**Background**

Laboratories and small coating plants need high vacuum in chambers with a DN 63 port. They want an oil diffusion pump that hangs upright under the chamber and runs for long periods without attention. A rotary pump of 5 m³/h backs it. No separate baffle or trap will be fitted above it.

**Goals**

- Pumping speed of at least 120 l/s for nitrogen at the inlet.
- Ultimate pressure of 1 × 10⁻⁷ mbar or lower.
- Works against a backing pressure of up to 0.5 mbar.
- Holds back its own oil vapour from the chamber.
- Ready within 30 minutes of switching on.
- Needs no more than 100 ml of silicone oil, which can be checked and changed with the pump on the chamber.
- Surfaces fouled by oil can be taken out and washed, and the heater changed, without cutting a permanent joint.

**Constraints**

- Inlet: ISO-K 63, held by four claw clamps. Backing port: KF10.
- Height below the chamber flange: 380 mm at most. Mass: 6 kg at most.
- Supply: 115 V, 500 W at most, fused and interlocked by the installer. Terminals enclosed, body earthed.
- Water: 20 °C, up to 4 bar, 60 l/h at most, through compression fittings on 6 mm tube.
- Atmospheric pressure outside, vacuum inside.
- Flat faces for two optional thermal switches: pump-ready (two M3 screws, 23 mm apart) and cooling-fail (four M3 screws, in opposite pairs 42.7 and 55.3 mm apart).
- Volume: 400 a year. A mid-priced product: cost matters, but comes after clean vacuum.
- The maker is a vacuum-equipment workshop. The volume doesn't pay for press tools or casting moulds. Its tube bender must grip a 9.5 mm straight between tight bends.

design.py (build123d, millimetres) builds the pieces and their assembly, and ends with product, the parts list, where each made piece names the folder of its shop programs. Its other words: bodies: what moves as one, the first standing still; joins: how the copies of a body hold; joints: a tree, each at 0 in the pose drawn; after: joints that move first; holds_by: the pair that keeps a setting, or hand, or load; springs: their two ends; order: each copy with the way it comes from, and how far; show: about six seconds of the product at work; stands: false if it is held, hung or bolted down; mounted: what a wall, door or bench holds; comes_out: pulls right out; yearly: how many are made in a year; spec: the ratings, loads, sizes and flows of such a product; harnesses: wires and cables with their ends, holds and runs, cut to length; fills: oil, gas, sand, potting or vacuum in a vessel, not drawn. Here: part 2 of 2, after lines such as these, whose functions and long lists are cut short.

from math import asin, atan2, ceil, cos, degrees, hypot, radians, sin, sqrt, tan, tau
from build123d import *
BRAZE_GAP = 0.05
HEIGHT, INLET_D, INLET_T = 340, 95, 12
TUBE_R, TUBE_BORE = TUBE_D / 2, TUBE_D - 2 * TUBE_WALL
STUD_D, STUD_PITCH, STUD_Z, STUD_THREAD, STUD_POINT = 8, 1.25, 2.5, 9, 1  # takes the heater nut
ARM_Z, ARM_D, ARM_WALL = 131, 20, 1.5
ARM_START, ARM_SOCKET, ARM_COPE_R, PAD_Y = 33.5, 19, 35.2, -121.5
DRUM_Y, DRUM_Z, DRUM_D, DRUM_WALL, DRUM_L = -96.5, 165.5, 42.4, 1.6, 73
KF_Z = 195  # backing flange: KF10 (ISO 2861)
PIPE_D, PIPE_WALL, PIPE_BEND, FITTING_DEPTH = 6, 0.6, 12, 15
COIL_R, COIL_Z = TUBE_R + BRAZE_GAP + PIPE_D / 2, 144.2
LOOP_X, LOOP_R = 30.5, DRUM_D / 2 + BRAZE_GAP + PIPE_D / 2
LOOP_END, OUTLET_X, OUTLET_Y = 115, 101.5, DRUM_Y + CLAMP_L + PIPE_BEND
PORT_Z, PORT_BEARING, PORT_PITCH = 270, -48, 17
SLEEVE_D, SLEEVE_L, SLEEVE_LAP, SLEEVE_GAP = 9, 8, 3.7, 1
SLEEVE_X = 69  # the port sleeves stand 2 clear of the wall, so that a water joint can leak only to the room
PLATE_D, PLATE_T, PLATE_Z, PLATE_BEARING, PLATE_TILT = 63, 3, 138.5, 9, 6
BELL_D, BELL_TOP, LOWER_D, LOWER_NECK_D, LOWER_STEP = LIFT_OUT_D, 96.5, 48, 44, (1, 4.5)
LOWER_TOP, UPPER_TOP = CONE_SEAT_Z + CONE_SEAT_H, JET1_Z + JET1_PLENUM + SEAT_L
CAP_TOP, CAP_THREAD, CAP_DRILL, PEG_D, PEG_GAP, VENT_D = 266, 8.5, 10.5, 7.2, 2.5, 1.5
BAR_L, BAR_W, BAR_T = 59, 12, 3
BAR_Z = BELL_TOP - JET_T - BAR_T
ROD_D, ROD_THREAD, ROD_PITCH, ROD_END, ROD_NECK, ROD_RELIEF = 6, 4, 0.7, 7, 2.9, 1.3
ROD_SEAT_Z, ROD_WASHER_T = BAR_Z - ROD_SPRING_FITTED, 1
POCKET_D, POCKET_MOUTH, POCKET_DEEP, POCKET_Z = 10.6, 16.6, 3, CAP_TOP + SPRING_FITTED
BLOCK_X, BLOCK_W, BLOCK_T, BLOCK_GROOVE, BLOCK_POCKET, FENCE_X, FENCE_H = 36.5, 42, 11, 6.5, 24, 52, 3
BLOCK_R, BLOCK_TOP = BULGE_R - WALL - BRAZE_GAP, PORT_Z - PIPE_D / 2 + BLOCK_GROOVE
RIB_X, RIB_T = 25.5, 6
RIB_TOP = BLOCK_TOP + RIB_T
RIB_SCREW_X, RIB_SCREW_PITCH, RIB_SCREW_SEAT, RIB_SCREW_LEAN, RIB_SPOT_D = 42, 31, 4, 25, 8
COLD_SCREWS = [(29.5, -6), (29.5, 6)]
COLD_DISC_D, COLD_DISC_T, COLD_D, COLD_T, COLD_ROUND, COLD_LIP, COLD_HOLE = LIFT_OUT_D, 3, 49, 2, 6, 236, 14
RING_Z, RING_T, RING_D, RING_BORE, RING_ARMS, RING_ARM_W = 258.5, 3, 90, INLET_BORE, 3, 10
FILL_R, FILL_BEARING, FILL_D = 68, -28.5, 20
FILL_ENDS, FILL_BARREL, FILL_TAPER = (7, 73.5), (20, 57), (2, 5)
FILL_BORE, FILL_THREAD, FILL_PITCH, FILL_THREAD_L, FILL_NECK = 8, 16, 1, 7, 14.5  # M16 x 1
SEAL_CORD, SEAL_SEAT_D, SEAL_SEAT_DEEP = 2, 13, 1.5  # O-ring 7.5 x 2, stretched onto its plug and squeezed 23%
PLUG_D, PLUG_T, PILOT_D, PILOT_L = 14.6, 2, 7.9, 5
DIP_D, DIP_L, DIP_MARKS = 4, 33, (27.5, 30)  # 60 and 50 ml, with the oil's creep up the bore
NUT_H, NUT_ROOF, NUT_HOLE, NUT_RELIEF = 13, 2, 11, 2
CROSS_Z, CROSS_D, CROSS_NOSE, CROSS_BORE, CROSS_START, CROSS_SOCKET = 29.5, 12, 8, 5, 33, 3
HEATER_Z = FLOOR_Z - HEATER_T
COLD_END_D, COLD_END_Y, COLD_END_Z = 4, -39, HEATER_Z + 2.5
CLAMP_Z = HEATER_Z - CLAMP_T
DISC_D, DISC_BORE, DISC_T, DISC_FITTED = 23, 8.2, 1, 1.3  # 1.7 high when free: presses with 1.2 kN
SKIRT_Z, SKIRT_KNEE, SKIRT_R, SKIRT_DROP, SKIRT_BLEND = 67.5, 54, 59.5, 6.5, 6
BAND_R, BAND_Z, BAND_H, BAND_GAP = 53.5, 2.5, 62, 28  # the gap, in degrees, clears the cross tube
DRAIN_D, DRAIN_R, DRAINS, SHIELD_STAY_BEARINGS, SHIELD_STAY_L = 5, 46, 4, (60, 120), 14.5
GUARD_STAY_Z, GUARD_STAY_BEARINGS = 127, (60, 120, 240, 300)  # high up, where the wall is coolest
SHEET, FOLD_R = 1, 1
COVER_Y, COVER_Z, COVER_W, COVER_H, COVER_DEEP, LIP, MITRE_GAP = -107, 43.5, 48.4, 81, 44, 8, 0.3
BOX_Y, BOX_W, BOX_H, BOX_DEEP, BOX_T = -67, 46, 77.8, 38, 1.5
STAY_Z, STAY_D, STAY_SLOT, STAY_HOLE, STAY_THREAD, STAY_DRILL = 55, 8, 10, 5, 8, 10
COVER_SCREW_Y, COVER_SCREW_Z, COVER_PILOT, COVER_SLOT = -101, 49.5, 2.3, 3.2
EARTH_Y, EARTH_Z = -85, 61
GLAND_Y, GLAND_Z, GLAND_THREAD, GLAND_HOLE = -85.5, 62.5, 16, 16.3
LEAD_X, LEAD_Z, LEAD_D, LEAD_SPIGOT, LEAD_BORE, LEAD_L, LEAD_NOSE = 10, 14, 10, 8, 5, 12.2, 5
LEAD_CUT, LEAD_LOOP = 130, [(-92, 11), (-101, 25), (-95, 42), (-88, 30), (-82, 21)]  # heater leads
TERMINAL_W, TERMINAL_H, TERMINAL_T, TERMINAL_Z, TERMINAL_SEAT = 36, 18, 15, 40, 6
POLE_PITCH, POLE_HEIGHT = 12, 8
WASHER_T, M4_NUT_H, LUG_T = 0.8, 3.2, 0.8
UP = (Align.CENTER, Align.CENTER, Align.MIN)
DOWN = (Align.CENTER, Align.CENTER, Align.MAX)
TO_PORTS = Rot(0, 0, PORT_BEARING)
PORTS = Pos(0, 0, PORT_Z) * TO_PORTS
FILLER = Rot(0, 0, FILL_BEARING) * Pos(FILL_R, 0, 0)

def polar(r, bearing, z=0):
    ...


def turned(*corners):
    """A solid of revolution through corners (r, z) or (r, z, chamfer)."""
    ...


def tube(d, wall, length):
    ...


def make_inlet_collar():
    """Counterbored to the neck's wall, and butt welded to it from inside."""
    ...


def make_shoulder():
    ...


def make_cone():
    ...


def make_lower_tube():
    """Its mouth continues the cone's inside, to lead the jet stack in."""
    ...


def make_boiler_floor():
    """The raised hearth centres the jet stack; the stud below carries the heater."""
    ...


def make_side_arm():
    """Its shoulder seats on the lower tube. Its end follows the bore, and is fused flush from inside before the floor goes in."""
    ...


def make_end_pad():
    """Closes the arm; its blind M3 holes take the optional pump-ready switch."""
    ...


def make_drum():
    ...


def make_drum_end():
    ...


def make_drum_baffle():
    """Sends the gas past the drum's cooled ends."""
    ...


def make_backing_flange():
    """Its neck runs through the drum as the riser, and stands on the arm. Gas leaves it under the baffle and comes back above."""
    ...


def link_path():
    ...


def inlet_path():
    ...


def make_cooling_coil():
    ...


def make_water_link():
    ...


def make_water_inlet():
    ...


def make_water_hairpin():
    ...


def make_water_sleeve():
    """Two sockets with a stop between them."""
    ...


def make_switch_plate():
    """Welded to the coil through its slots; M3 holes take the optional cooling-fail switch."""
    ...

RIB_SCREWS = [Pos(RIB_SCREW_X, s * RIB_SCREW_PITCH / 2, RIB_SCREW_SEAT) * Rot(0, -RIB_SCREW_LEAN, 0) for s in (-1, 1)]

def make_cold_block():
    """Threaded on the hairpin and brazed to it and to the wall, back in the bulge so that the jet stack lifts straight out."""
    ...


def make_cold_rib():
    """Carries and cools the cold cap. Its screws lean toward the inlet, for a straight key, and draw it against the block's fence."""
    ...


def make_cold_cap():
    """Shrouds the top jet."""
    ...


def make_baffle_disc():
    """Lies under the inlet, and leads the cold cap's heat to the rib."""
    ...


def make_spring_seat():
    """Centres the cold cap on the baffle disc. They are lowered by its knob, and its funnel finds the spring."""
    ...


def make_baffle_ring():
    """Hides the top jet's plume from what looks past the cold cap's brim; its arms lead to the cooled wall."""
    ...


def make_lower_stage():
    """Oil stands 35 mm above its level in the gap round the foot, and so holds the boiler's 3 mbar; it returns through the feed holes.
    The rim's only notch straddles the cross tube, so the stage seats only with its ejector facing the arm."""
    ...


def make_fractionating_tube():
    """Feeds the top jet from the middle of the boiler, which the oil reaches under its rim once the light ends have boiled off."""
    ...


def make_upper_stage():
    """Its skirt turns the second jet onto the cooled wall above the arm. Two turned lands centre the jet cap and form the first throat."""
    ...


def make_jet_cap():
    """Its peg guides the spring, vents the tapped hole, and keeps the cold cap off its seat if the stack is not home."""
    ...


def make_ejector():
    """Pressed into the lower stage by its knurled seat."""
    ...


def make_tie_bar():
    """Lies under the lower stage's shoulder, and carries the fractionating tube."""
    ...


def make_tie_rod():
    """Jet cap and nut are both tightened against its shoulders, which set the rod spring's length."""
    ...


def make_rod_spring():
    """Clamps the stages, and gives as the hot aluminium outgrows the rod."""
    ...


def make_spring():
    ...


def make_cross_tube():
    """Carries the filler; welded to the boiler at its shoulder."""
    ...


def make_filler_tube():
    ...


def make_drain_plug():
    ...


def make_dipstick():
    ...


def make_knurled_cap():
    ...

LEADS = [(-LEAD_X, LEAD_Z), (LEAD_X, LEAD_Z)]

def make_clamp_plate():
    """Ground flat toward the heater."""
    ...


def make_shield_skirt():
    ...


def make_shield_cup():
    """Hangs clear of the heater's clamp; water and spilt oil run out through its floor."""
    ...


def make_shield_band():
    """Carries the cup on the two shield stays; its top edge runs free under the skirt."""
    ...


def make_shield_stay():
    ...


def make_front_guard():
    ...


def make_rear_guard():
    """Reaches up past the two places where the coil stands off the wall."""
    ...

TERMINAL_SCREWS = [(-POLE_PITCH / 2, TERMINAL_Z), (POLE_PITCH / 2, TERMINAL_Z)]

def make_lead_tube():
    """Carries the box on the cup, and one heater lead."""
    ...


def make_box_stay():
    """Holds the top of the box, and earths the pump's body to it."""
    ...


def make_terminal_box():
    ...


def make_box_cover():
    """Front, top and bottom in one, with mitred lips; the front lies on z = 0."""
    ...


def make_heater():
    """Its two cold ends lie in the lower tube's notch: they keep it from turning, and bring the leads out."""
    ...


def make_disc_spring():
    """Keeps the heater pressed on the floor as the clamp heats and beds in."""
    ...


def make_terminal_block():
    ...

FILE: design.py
def make_gland():
    with BuildPart() as part:
        add(turned((0, -6), (GLAND_THREAD / 2, -6), (GLAND_THREAD / 2, 7), (12, 7), (12, 17.5, 1), (0, 17.5)))
        with BuildSketch():
            RegularPolygon(10, 6, major_radius=False)
        extrude(amount=3.5)
        Hole(4)
    return part.part


def make_nut(d, flats, height):
    with BuildPart() as part:
        with BuildSketch():
            RegularPolygon(flats / 2, 6, major_radius=False)
            Circle(d / 2, mode=Mode.SUBTRACT)
        extrude(amount=height)
    return part.part


def make_screw(d, length, head_d, head_h, crown, key=0, slot=0):
    """With a hexagon socket for that key, a slot of that width, or else a cross recess."""
    with BuildPart() as part:
        Cylinder(head_d / 2, head_h, align=UP)
        fillet(part.edges().sort_by(Axis.Z)[-1], crown)
        Cylinder(d / 2, length, align=DOWN)
        with BuildSketch(Plane.XY.offset(head_h)):
            if key:
                RegularPolygon(key / 2, 6, major_radius=False)
            elif slot:
                Rectangle(2 * head_d, slot)
            else:
                Rectangle(d, d / 4)
                Rectangle(d / 4, d)
        extrude(amount=-head_h / 2, mode=Mode.SUBTRACT)
    return part.part


def make_washer():
    return tube(12, 3.85, ROD_WASHER_T)


def make_toothed_washer():
    with BuildPart() as part:
        add(tube(8, 1.85, WASHER_T))
        with PolarLocations(4, 8):
            Box(2, 1, WASHER_T, align=UP, mode=Mode.SUBTRACT)
    return part.part


def make_o_ring():
    with BuildPart() as part:
        Torus((PILOT_D + SEAL_CORD) / 2, SEAL_CORD / 2)
    return part.part


FRONT, BACK, RIGHT, LEFT, OVER = Rot(90, 0, 0), Rot(-90, 0, 0), Rot(0, 90, 0), Rot(0, -90, 0), Rot(180, 0, 0)
DRUM = Pos(0, DRUM_Y, DRUM_Z)
MOUTHS = [FILLER * Pos(0, 0, FILL_ENDS[1]), FILLER * Pos(0, 0, FILL_ENDS[0]) * OVER]
SHIELD_STAYS = [Rot(0, 0, b) * Pos(0, 0, z) * RIGHT  # two for the shield, then four for the guard
                for z, bearings in ((STAY_Z, SHIELD_STAY_BEARINGS), (GUARD_STAY_Z, GUARD_STAY_BEARINGS)) for b in bearings]
BOX_SIDE, BOX_BACK = BOX_W / 2 - BOX_T, BOX_Y - BOX_T
LUG_X = BOX_SIDE - WASHER_T - M4_NUT_H

if __name__ == "__main__":
    sleeve, nut = make_water_sleeve(), make_nut(4, 7, M4_NUT_H)
    assembly = Compound(children=[
        Location() * make_lower_tube(),  # Lower tube-1
        Location() * make_boiler_floor(),  # Boiler floor-1
        TO_PORTS * make_cone(),  # Cone-1
        Location() * make_shoulder(),  # Shoulder-1
        Pos(0, 0, HEIGHT) * make_inlet_collar(),  # Inlet collar-1
        Pos(0, 0, ARM_Z) * FRONT * make_side_arm(),  # Side arm-1
        Pos(0, PAD_Y, ARM_Z) * FRONT * make_end_pad(),  # End pad-1
        DRUM * make_drum(),  # Drum-1
        *[DRUM * side * Pos(0, 0, DRUM_L / 2) * make_drum_end() for side in (RIGHT, LEFT)],  # Drum end
        DRUM * Pos(0, 0, -SHEET / 2) * make_drum_baffle(),  # Drum baffle-1
        Pos(0, DRUM_Y) * make_backing_flange(),  # Backing flange-1
        Location() * make_cooling_coil(),  # Cooling coil-1
        Location() * make_water_link(),  # Water link-1
        PORTS * make_water_inlet(),  # Water inlet-1
        PORTS * make_water_hairpin(),  # Water hairpin-1
        *[PORTS * Pos(SLEEVE_X, s * PORT_PITCH / 2) * RIGHT * sleeve for s in (1, -1)],  # Water sleeve
        Plane(link_path() @ 1, z_dir=-(link_path() % 1)).location * Pos(0, 0, -SLEEVE_GAP / 2) * sleeve,  # Water sleeve-3
        Plane(polar(COIL_R + PIPE_D / 2 + BRAZE_GAP, PLATE_BEARING, PLATE_Z), polar(1, PLATE_BEARING + 90), polar(1, PLATE_BEARING)).location
        * Rot(0, 0, PLATE_TILT) * make_switch_plate(),  # Switch plate-1
        TO_PORTS * Pos(0, 0, BLOCK_TOP) * make_cold_block(),  # Cold block-1
        TO_PORTS * Pos(0, 0, BLOCK_TOP) * make_cold_rib(),  # Cold rib-1
        *[TO_PORTS * Pos(0, 0, BLOCK_TOP) * seat * make_screw(4, 16, 7, 4, 0.4, 3) for seat in RIB_SCREWS],  # Rib screw
        Location() * make_cold_cap(),  # Cold cap-1
        TO_PORTS * Pos(0, 0, RIB_TOP) * make_baffle_disc(),  # Baffle disc-1
        Location() * make_spring_seat(),  # Spring seat-1
        *[TO_PORTS * Pos(x, y, RIB_TOP + COLD_DISC_T) * make_screw(4, 10, 7, 4, 0.4, 3) for x, y in COLD_SCREWS],  # Cold cap screw
        TO_PORTS * Pos(0, 0, RING_Z) * make_baffle_ring(),  # Baffle ring-1
        Location() * make_lower_stage(),  # Lower stage-1
        Location() * make_fractionating_tube(),  # Fractionating tube-1
        Location() * make_upper_stage(),  # Upper stage-1
        Location() * make_jet_cap(),  # Jet cap-1
        Pos(0, -LOWER_D / 2, ARM_Z) * FRONT * make_ejector(),  # Ejector-1
        Pos(0, 0, BAR_Z) * make_tie_bar(),  # Tie bar-1
        Location() * make_tie_rod(),  # Tie rod-1
        Pos(0, 0, ROD_SEAT_Z) * make_rod_spring(),  # Rod spring-1
        Pos(0, 0, ROD_SEAT_Z) * OVER * make_washer(),  # Rod washer-1
        Pos(0, 0, ROD_SEAT_Z - ROD_WASHER_T) * OVER * nut,  # Rod nut-1
        Pos(0, 0, CAP_TOP) * make_spring(),  # Spring-1
        Rot(0, 0, FILL_BEARING) * Pos(0, 0, CROSS_Z) * RIGHT * make_cross_tube(),  # Cross tube-1
        FILLER * make_filler_tube(),  # Filler tube-1
        *[mouth * Pos(0, 0, -SEAL_SEAT_DEEP / 2) * make_o_ring() for mouth in MOUTHS],  # O-ring
        MOUTHS[0] * make_dipstick(),  # Dipstick-1
        MOUTHS[1] * make_drain_plug(),  # Drain plug-1
        *[mouth * Pos(0, 0, PLUG_T) * make_knurled_cap() for mouth in MOUTHS],  # Knurled cap
        Pos(0, 0, HEATER_Z) * make_heater(),  # Heater-1
        Pos(0, 0, CLAMP_Z) * make_clamp_plate(),  # Clamp plate-1
        Pos(0, 0, CLAMP_Z) * OVER * make_disc_spring(),  # Disc spring-1
        Pos(0, 0, CLAMP_Z - DISC_FITTED) * OVER * make_nut(STUD_D, 13, 4),  # Heater nut-1
        Pos(0, 0, SKIRT_Z) * make_shield_skirt(),  # Shield skirt-1
        Location() * make_shield_band(),  # Shield band-1
        Location() * make_shield_cup(),  # Shield cup-1
        Location() * make_front_guard(),  # Front guard-1
        Location() * make_rear_guard(),  # Rear guard-1
        *[seat * Pos(0, 0, TUBE_R + SHIELD_STAY_L) * make_shield_stay() for seat in SHIELD_STAYS],  # Shield stay
        *[Pos(x, BOX_Y, z) * BACK * make_lead_tube() for x, z in LEADS],  # Lead tube
        Location() * make_terminal_box(),  # Terminal box-1
        Pos(0, BOX_Y, STAY_Z) * FRONT * make_box_stay(),  # Box stay-1
        Pos(0, BOX_BACK - WASHER_T, STAY_Z) * FRONT * make_screw(4, 8, 8, 3.1, 1.8),  # Stay screw-1
        *[seat * Pos(0, 0, BAND_R) * make_screw(4, 8, 8, 3.1, 1.8) for seat in SHIELD_STAYS],  # Shield screw
        Pos(0, COVER_Y, COVER_Z) * BACK * Rot(0, 0, 180) * make_box_cover(),  # Box cover-1
        *[Pos(0, COVER_SCREW_Y, COVER_SCREW_Z) * side * Pos(0, 0, COVER_W / 2) * make_screw(2.9, 6.5, 5.5, 2.4, 1.2, slot=0.8) for side in (RIGHT, LEFT)],  # Cover screw
        Pos(0, BOX_BACK, TERMINAL_Z) * FRONT * make_terminal_block(),  # Terminal block-1
        *[Pos(x, BOX_BACK - TERMINAL_SEAT, z) * FRONT * make_screw(3, 12, 5.6, 2.4, 1.2) for x, z in TERMINAL_SCREWS],  # Block screw
        *[Pos(x, BOX_Y, z) * BACK * make_nut(3, 5.5, 2.4) for x, z in TERMINAL_SCREWS],  # Block nut
        Pos(BOX_W / 2, EARTH_Y, EARTH_Z) * RIGHT * make_screw(4, 12, 8, 2.4, 1.2, slot=1.2),  # Earth screw-1
        Pos(BOX_SIDE, EARTH_Y, EARTH_Z) * LEFT * make_toothed_washer(),  # Earth washer-1
        Pos(LUG_X - LUG_T, EARTH_Y, EARTH_Z) * LEFT * make_toothed_washer(),  # Earth washer-2
        Pos(0, BOX_BACK, STAY_Z) * FRONT * make_toothed_washer(),  # Earth washer-3
        *[Pos(x - WASHER_T, EARTH_Y, EARTH_Z) * LEFT * nut for x in (BOX_SIDE, LUG_X - LUG_T)],  # Earth nut
        Pos(-BOX_W / 2, GLAND_Y, GLAND_Z) * LEFT * make_gland(),  # Cable gland-1
        Pos(-BOX_SIDE, GLAND_Y, GLAND_Z) * RIGHT * make_nut(GLAND_THREAD, 19, 3),  # Gland nut-1
    ])

STEEL, ALUMINIUM, SOFT_ALUMINIUM = "stainless steel 304", "aluminium 6061-T6", "aluminium 3003-H14"
BODY_STEEL = "stainless steel 304L"  # low in carbon, as it cools slowly in the brazing furnace
SATIN, BRIGHT = "stainless steel", "polished stainless steel"
PORT_WAY, FILL_WAY, LINK_WAY = polar(1, PORT_BEARING), polar(1, FILL_BEARING), -(link_path() % 1)
ABOVE, BELOW = [0, 0, 1], [0, 0, -1]
WATER_IN, WATER_OUT = (PORTS * inlet_path()) @ 1, Vector(OUTLET_X, OUTLET_Y, DRUM_Z - LOOP_R)
NUT_TURNS = (NUT_H - NUT_ROOF - PLUG_T) / FILL_PITCH


def made(material, finish, *names, **more):
    return {n: {"folder": n.lower().replace(" ", "_"), "material": material, "finish": finish, **more} for n in names}


def thread(male, d, pitch, z0, z1):
    return {"male": male, "d": d, "pitch": pitch, "from": [0, 0, z0], "to": [0, 0, z1]}


def pole(k):
    return {"on": "Terminal block-1", "by": "screw", "at": [k * POLE_PITCH, BOX_BACK - POLE_HEIGHT, TERMINAL_Z - TERMINAL_H / 2], "out": BELOW}


def heater_lead(name, net, colour, side):
    """Threaded through its lead tube while the base is held 80 below; the spare length is then looped in the box."""
    x = side * LEAD_X
    return {"name": name, "after": "@base",
            "ends": {"a": {"on": "Heater-1", "by": "lead", "at": [x, COLD_END_Y, COLD_END_Z], "out": [0, -1, 0]}, "b": pole(side)},
            "runs": [{"via": ["a", LEAD_CUT, [x, BOX_Y, LEAD_Z], *([side * POLE_PITCH, y, z] for y, z in LEAD_LOOP), "b"],
                      "cover": "white sleeve"}],  # ceramic beads
            "wires": [[net, "a.1", "b.1", f"0.75 mm2 glass fibre {colour}", 3.9]]}


def put(way, travel, *copies):
    return {"put": list(copies), "from": list(way), "travel": travel}


product = {
    "name": "Oil diffusion pump DN 63",
    "yearly": 400,
    "pieces": {
        **made(BODY_STEEL, SATIN, "Cone", "Shoulder", "Inlet collar", "Side arm", "End pad", "Drum", "Drum end",
               "Drum baffle", "Backing flange", "Cooling coil", "Water link", "Water inlet", "Water hairpin", "Water sleeve",
               "Switch plate", "Cross tube", "Box stay", "Shield stay", "Baffle ring"),
        **made(BODY_STEEL, SATIN, "Boiler floor", threads=[thread(True, STUD_D, STUD_PITCH, STUD_Z, STUD_Z + STUD_THREAD)]),
        **made(BODY_STEEL, BRIGHT, "Lower tube", "Shield skirt"),
        **made(BODY_STEEL, SATIN, "Filler tube", threads=[thread(True, FILL_THREAD, FILL_PITCH, z, z + s * FILL_THREAD_L)
                                                          for z, s in zip(FILL_ENDS, (1, -1))]),
        **made("stainless spring steel 301", SATIN, "Spring", "Rod spring"),
        **made(STEEL, SATIN, "Tie bar", "Dipstick", "Drain plug", "Clamp plate", "Lead tube"),
        **made(STEEL, BRIGHT, "Shield band", "Shield cup", "Front guard", "Rear guard", "Terminal box", "Box cover"),
        **made(STEEL, SATIN, "Knurled cap", threads=[thread(False, FILL_THREAD, FILL_PITCH, NUT_ROOF - NUT_H, -NUT_RELIEF)]),
        **made(STEEL, SATIN, "Tie rod", threads=[thread(True, ROD_THREAD, ROD_PITCH, z + s * ROD_END, z + s * ROD_RELIEF)
                                                 for z, s in ((ROD_SEAT_Z, -1), (UPPER_TOP, 1))]),
        **made(ALUMINIUM, "aluminium", "Fractionating tube", "Ejector", "Spring seat", "Cold rib"),
        **made(SOFT_ALUMINIUM, "aluminium", "Lower stage", "Upper stage", "Cold cap", "Baffle disc"),
        **made(ALUMINIUM, "aluminium", "Jet cap", threads=[thread(False, ROD_THREAD, ROD_PITCH, UPPER_TOP, UPPER_TOP + CAP_THREAD)]),
        **made("copper OFHC", "nickel", "Cold block"),
        "Rib screw": {"bought": "ISO4762 M4x16", "material": STEEL, "finish": SATIN},
        "Cold cap screw": {"bought": "ISO4762 M4x10", "material": STEEL, "finish": SATIN},
        "Rod washer": {"bought": "large washer ISO 7093 M4", "material": STEEL, "finish": SATIN, "grams": 0.8},
        "Rod nut": {"bought": "ISO4032 M4", "material": STEEL, "finish": SATIN},
        "O-ring": {"bought": "ORING 7.5x2", "material": "rubber FKM"},
        "Heater": {"bought": "sheathed disc heater 115 V 450 W, 64 x 8, with leads", "material": STEEL, "finish": SATIN, "grams": 150},
        "Disc spring": {"bought": "disc spring DIN 2093 23 x 8.2 x 1, alloy 718", "material": "nickel alloy 718", "finish": SATIN, "grams": 3},
        "Heater nut": {"bought": "ISO4035 M8", "material": STEEL, "finish": SATIN},  # fitted with anti-seize paste
        "Shield screw": {"bought": "ISO7045 M4x8", "material": STEEL, "finish": SATIN},
        "Stay screw": {"bought": "ISO7045 M4x8", "material": STEEL, "finish": SATIN},
        "Cover screw": {"bought": "TAPPING 2.9x6.5", "finish": "nickel"},
        "Terminal block": {"bought": "ceramic terminal block, 3 poles, 450 V 16 A", "material": "ceramic steatite", "finish": "white ceramic", "grams": 25},
        "Block screw": {"bought": "ISO7045 M3x12", "material": STEEL, "finish": SATIN},
        "Block nut": {"bought": "ISO4032 M3", "material": STEEL, "finish": SATIN},
        "Earth screw": {"bought": "slotted pan head screw ISO 1580 M4x12", "material": "brass", "finish": "brass", "grams": 2,
                        "threads": [thread(True, 4, 0.7, 0, -12)]},
        "Earth washer": {"bought": "toothed lock washer DIN 6797 A M4", "material": STEEL, "finish": SATIN, "grams": 0.2},
        "Earth nut": {"bought": "ISO4032 M4", "material": "brass", "finish": "brass"},
        "Cable gland": {"bought": "brass cable gland M16 x 1.5, short, with round nut", "material": "brass", "finish": "brass", "grams": 30,
                        "threads": [thread(True, GLAND_THREAD, 1.5, 0, -6)]},
        "Gland nut": {"bought": "brass gland lock nut M16 x 1.5", "material": "brass", "finish": "brass", "grams": 3,
                      "threads": [thread(False, GLAND_THREAD, 1.5, 0, 3)]},
    },
    "bodies": {"frame": [], "filler cap": ["Knurled cap-1"], "dipstick": ["Dipstick-1", "O-ring-1"],
               "drain cap": ["Knurled cap-2"], "drain plug": ["Drain plug-1", "O-ring-2"]},
    "joins": [
        *[[a, b, "weld"] for a, b in (  # TIG; skirt, band and drum baffle are only tacked
            ("Cone-1", "Lower tube-1"), ("Shoulder-1", "Cone-1"),  # dressed flush before the coil goes on
            ("Inlet collar-1", "Shoulder-1"), ("Baffle ring-1", "Cone-1"), ("End pad-1", "Side arm-1"), ("Filler tube-1", "Cross tube-1"),
            *((copy, "Lower tube-1") for copy in ("Boiler floor-1", "Cross tube-1", "Shield skirt-1", "Box stay-1", *(f"Shield stay-{k}" for k in range(1, 7)))),
            *((copy, "Drum-1") for copy in ("Drum baffle-1", "Drum end-1", "Drum end-2")),
            ("Side arm-1", "Lower tube-1"), ("Switch plate-1", "Cooling coil-1"), ("Shield band-1", "Shield cup-1"),
            *((f"Lead tube-{k}", other) for k in (1, 2) for other in ("Shield cup-1", "Terminal box-1")))],
        *[[a, b, "braze"] for a, b in (  # silver-copper-palladium filler, vacuum furnace; the coil is first drawn tight and wired on
            ("Cooling coil-1", "Lower tube-1"), ("Cooling coil-1", "Cone-1"), ("Cooling coil-1", "Drum-1"),
            ("Backing flange-1", "Side arm-1"), ("Backing flange-1", "Drum-1"),
            ("Water inlet-1", "Water sleeve-1"), ("Water hairpin-1", "Water sleeve-1"), ("Water hairpin-1", "Water sleeve-2"),
            ("Water link-1", "Water sleeve-2"), ("Water link-1", "Water sleeve-3"), ("Cooling coil-1", "Water sleeve-3"),
            ("Cold block-1", "Water hairpin-1"), ("Cold block-1", "Cone-1"), ("Water hairpin-1", "Cone-1"))],
        *[[copy, "Baffle disc-1", "weld"] for copy in ("Cold cap-1", "Spring seat-1")],  # TIG stitches, so that the lap is vented
        ["Ejector-1", "Lower stage-1", "press"],
    ],
    "joints": [
        {"name": "filler cap", "type": "screw", "on": "frame", "moves": "filler cap", "at": MOUTHS[0].position, "axis": ABOVE,
         "pitch": FILL_PITCH, "range": [0, 360 * NUT_TURNS], "comes_out": True},
        # Its cap clamps the dipstick when shut; the hand holds it only while it is lifted
        {"name": "dipstick", "type": "slide", "on": "frame", "moves": "dipstick", "at": MOUTHS[0].position, "axis": ABOVE,
         "range": [0, DIP_L + 6], "after": {"filler cap": 360 * NUT_TURNS}, "comes_out": True, "holds_by": "hand"},
        {"name": "drain cap", "type": "screw", "on": "frame", "moves": "drain cap", "at": MOUTHS[1].position, "axis": BELOW,
         "pitch": FILL_PITCH, "range": [0, 360 * NUT_TURNS], "comes_out": True},
        {"name": "drain plug", "type": "slide", "on": "frame", "moves": "drain plug", "at": MOUTHS[1].position, "axis": BELOW,
         "range": [0, PILOT_L + 1], "after": {"drain cap": 360 * NUT_TURNS}, "comes_out": True, "holds_by": ["Knurled cap-2", "Drain plug-1"]},
    ],
    "springs": [{"copy": "Spring-1", "from": ["frame", [0, 0, CAP_TOP]], "to": ["frame", [0, 0, POCKET_Z]]},
                {"copy": "Rod spring-1", "from": ["frame", [0, 0, ROD_SEAT_Z]], "to": ["frame", [0, 0, BAR_Z]]}],
    "order": [
        {"group": "inlet", "steps": [{"put": ["Shoulder-1"]}, put(ABOVE, 20, "Inlet collar-1")]},
        {"group": "arm", "steps": [{"put": ["Side arm-1"]}, put([0, -1, 0], 20, "End pad-1")]},
        {"group": "drum", "steps": [
            {"put": ["Drum-1"]}, put([-1, 0, 0], 70, "Drum baffle-1"), put([1, 0, 0], 20, "Drum end-1"), put([-1, 0, 0], 20, "Drum end-2")]},
        {"group": "link", "steps": [{"put": ["Water link-1"]}, put(-PORT_WAY, 40, "Water sleeve-2")]},
        {"group": "block", "steps": [{"put": ["Cold block-1"]}, put(-PORT_WAY, 60, "Water hairpin-1")]},
        {"group": "body", "steps": [
            {"put": ["Lower tube-1"]}, put(ABOVE, 20, "Cone-1"), put(ABOVE, 40, "Baffle ring-1"),
            put(ABOVE, 30, "@inlet"), put(BELOW, 290, "Cooling coil-1"), put([0, -1, 0], 100, "@arm"),
            put(BELOW, 30, "Boiler floor-1"), put(BELOW, 80, "Shield skirt-1"), put([0, -1, 0], 30, "Box stay-1"),
            *[put(polar(1, b), 50, f"Shield stay-{k}") for k, b in enumerate(SHIELD_STAY_BEARINGS + GUARD_STAY_BEARINGS, 1)],
            put(FILL_WAY, 50, "Cross tube-1"), put(FILL_WAY, 40, "Filler tube-1"), put(polar(1, PLATE_BEARING), 80, "Switch plate-1"),
            put([-1, 0, 0], 120, "@drum"), {"put": ["Backing flange-1"], "path": [[0, 0, 60], [0, -60, 0]]},
            put(LINK_WAY, 90, "Water sleeve-3"), {"put": ["@link"], "path": [LINK_WAY * SLEEVE_L, [0, -80, 0]]},
            {"put": ["@block"], "path": [PORT_WAY * -FENCE_X, [0, 0, 90]]},
            put(PORT_WAY, 90, "Water sleeve-1"), put(PORT_WAY, 90, "Water inlet-1")]},
        {"put": ["@body"]},  # welded, then brazed, skimmed under the floor, passivated and leak tested as one
        {"group": "chimney", "steps": [{"put": ["Lower stage-1"]}, put([0, -1, 0], 20, "Ejector-1")]},
        {"group": "inner chimney", "steps": [{"put": ["Fractionating tube-1"]}, put([1, 0, 0], BAR_L, "Tie bar-1")]},
        {"group": "stack", "steps": [
            {"put": ["Jet cap-1"]},
            *[put(BELOW, 200, copy) for copy in ("Tie rod-1", "Upper stage-1", "@chimney", "@inner chimney", "Rod spring-1",
                                                 "Rod washer-1", "Rod nut-1")]]},
        put(ABOVE, HEIGHT, "@stack"),
        {"put": ["Cold rib-1"], "path": [[0, 0, RIB_T], PORT_WAY * -BLOCK_X, [0, 0, 80]]},
        put(polar(-sin(radians(RIB_SCREW_LEAN)), PORT_BEARING, cos(radians(RIB_SCREW_LEAN))), 90, "Rib screw-1", "Rib screw-2"),
        {"group": "cold cap", "steps": [{"put": ["Spring seat-1"]}, put(ABOVE, 80, "Cold cap-1"), put(ABOVE, 40, "Baffle disc-1")]},
        put(ABOVE, 90, "Spring-1"), put(ABOVE, 120, "@cold cap"), put(ABOVE, 80, "Cold cap screw-1", "Cold cap screw-2"),
        {"group": "base", "steps": [
            {"put": ["Shield cup-1"]}, put(ABOVE, 30, "Shield band-1"),
            put([0, -1, 0], 20, "Lead tube-1", "Lead tube-2"), put([0, -1, 0], 20, "Terminal box-1"), put([0, -1, 0], 50, "Terminal block-1"),
            put([0, -1, 0], 50, "Block screw-1", "Block screw-2"), {"put": ["Block nut-1", "Block nut-2"], "path": [[0, 6, 0], [0, 0, 60]]},
            put([1, 0, 0], 50, "Earth screw-1"),
            *[{"put": [copy], "path": [[-13, 0, 0], [0, -40, 0]]} for copy in ("Earth washer-1", "Earth nut-1", "Earth washer-2", "Earth nut-2")],
            put([-1, 0, 0], 50, "Cable gland-1"), {"put": ["Gland nut-1"], "path": [[7, 0, 0], [0, 0, 40]]}]},
        put([0, 1, 0], 110, "Rear guard-1"), put([0, -1, 0], 130, "Front guard-1"),
        *[put(polar(1, b), 30, f"Shield screw-{k}") for k, b in enumerate(GUARD_STAY_BEARINGS, 3)],
        *[put(BELOW, 30, copy) for copy in ("Heater-1", "Clamp plate-1", "Disc spring-1", "Heater nut-1")],
        put(BELOW, 100, "@base"), *[put(polar(1, b), 30, f"Shield screw-{k}") for k, b in enumerate(SHIELD_STAY_BEARINGS, 1)],
        put([0, -1, 0], 50, "Earth washer-3"), put([0, -1, 0], 50, "Stay screw-1"),
        put([0, -1, 0], 70, "Box cover-1"), put([1, 0, 0], 90, "Cover screw-1"), put([-1, 0, 0], 60, "Cover screw-2"),
        {"group": "drain plug", "steps": [{"put": ["Drain plug-1"]}, put(ABOVE, 20, "O-ring-2")]},
        {"group": "dipstick", "steps": [{"put": ["Dipstick-1"]}, put(BELOW, 40, "O-ring-1")]},
        put(BELOW, 20, "@drain plug"), put(BELOW, 20, "Knurled cap-2"),
        *[{"put": [copy], "path": [[0, 0, DIP_L + 2], FILL_WAY * 80]} for copy in ("@dipstick", "Knurled cap-1")],
    ],
    "show": [{"move": {joint: to}, "seconds": seconds}
             for cap, plug, lift in (("drain cap", "drain plug", PILOT_L), ("filler cap", "dipstick", NUT_TURNS * FILL_PITCH))
             for joint, to, seconds in ((cap, 360 * NUT_TURNS, 1), (plug, lift, 0.5), (plug, 0, 0.5), (cap, 0, 1))],
    "stands": False, "mounted": ["Inlet collar-1"],  # it hangs from the chamber by four claw clamps
    # The installer's cable comes through the gland from a fused isolator and the cooling-fail switch
    "harnesses": [  # the hot leads have nickel cores
        heater_lead("Live lead", "L", "brown", -1), heater_lead("Neutral lead", "N", "blue", 1),
        {"name": "Earth bond", "after": "Earth nut-1",
         "ends": {"stud": {"on": "Earth screw-1", "by": "ring M4", "at": [LUG_X, EARTH_Y, EARTH_Z], "out": [0, -0.5, -0.87], "row": [-1, 0, 0]},
                  "block": pole(0)},
         "runs": [["stud", 57, [8, -96, 28], "block"]],
         "wires": [["PE", "stud.1", "block.1", "1 mm2 silicone green-yellow"]]},
    ],
    "fills": [{"in": "Lower tube-1", "of": "silicone oil", "litres": 0.06}],
    "spec": {
        "mates": [["Inlet collar-1", "ISO-K63 flange", [0, 0, HEIGHT], ABOVE], ["Backing flange-1", "KF10 flange", [0, DRUM_Y, KF_Z], ABOVE],
                  ["Water inlet-1", "tube 6", WATER_IN - (FITTING_DEPTH, 0, 0), [1, 0, 0]],
                  ["Cooling coil-1", "tube 6", WATER_OUT - (FITTING_DEPTH, 0, 0), [1, 0, 0]],
                  ["End pad-1", "pump-ready switch"], ["Switch plate-1", "cooling-fail switch"]],
        "vacuum": ["Inlet collar-1", "Shoulder-1", "Cone-1", "Lower tube-1", "Boiler floor-1", "Side arm-1", "End pad-1", "Drum-1",
                   "Drum end-1", "Drum end-2", "Backing flange-1", "Cross tube-1", "Filler tube-1", "Dipstick-1", "Drain plug-1",
                   "O-ring-1", "O-ring-2", "Water hairpin-1", "Drum baffle-1", "Baffle ring-1", "Cold block-1", "Cold rib-1",
                   "Rib screw-1", "Rib screw-2", "Cold cap-1", "Baffle disc-1", "Spring seat-1", "Cold cap screw-1", "Cold cap screw-2",
                   "Spring-1", "Jet cap-1", "Upper stage-1", "Lower stage-1", "Ejector-1", "Fractionating tube-1", "Tie rod-1", "Tie bar-1",
                   "Rod spring-1", "Rod washer-1", "Rod nut-1"],
        "wetted": ["Water inlet-1", "Water hairpin-1", "Water link-1", "Cooling coil-1", "Water sleeve-1", "Water sleeve-2", "Water sleeve-3"],
        "meets": ["water", "silicone oil"],
        "mbar": 3e-8, "bar": 4, "range_c": [20, 250], "volts": 115, "watts": 450, "grams": 5000, "size": [None, None, HEIGHT],
        "hot": {"Heater-1": 380},
        "flows": [{"of": "water", "bar": 4, "in": WATER_IN - (2, 0, 0), "out": WATER_OUT - (2, 0, 0), "bore": 4},
                  {"of": "vacuum", "bar": -1, "in": [0, 0, HEIGHT - 2], "out": [0, DRUM_Y, KF_Z - 4], "bore": 8}],
        "loads": [{"in": "Cooling coil-1", "bar": 4}, {"in": "Cone-1", "bar": -1}],
    },
}
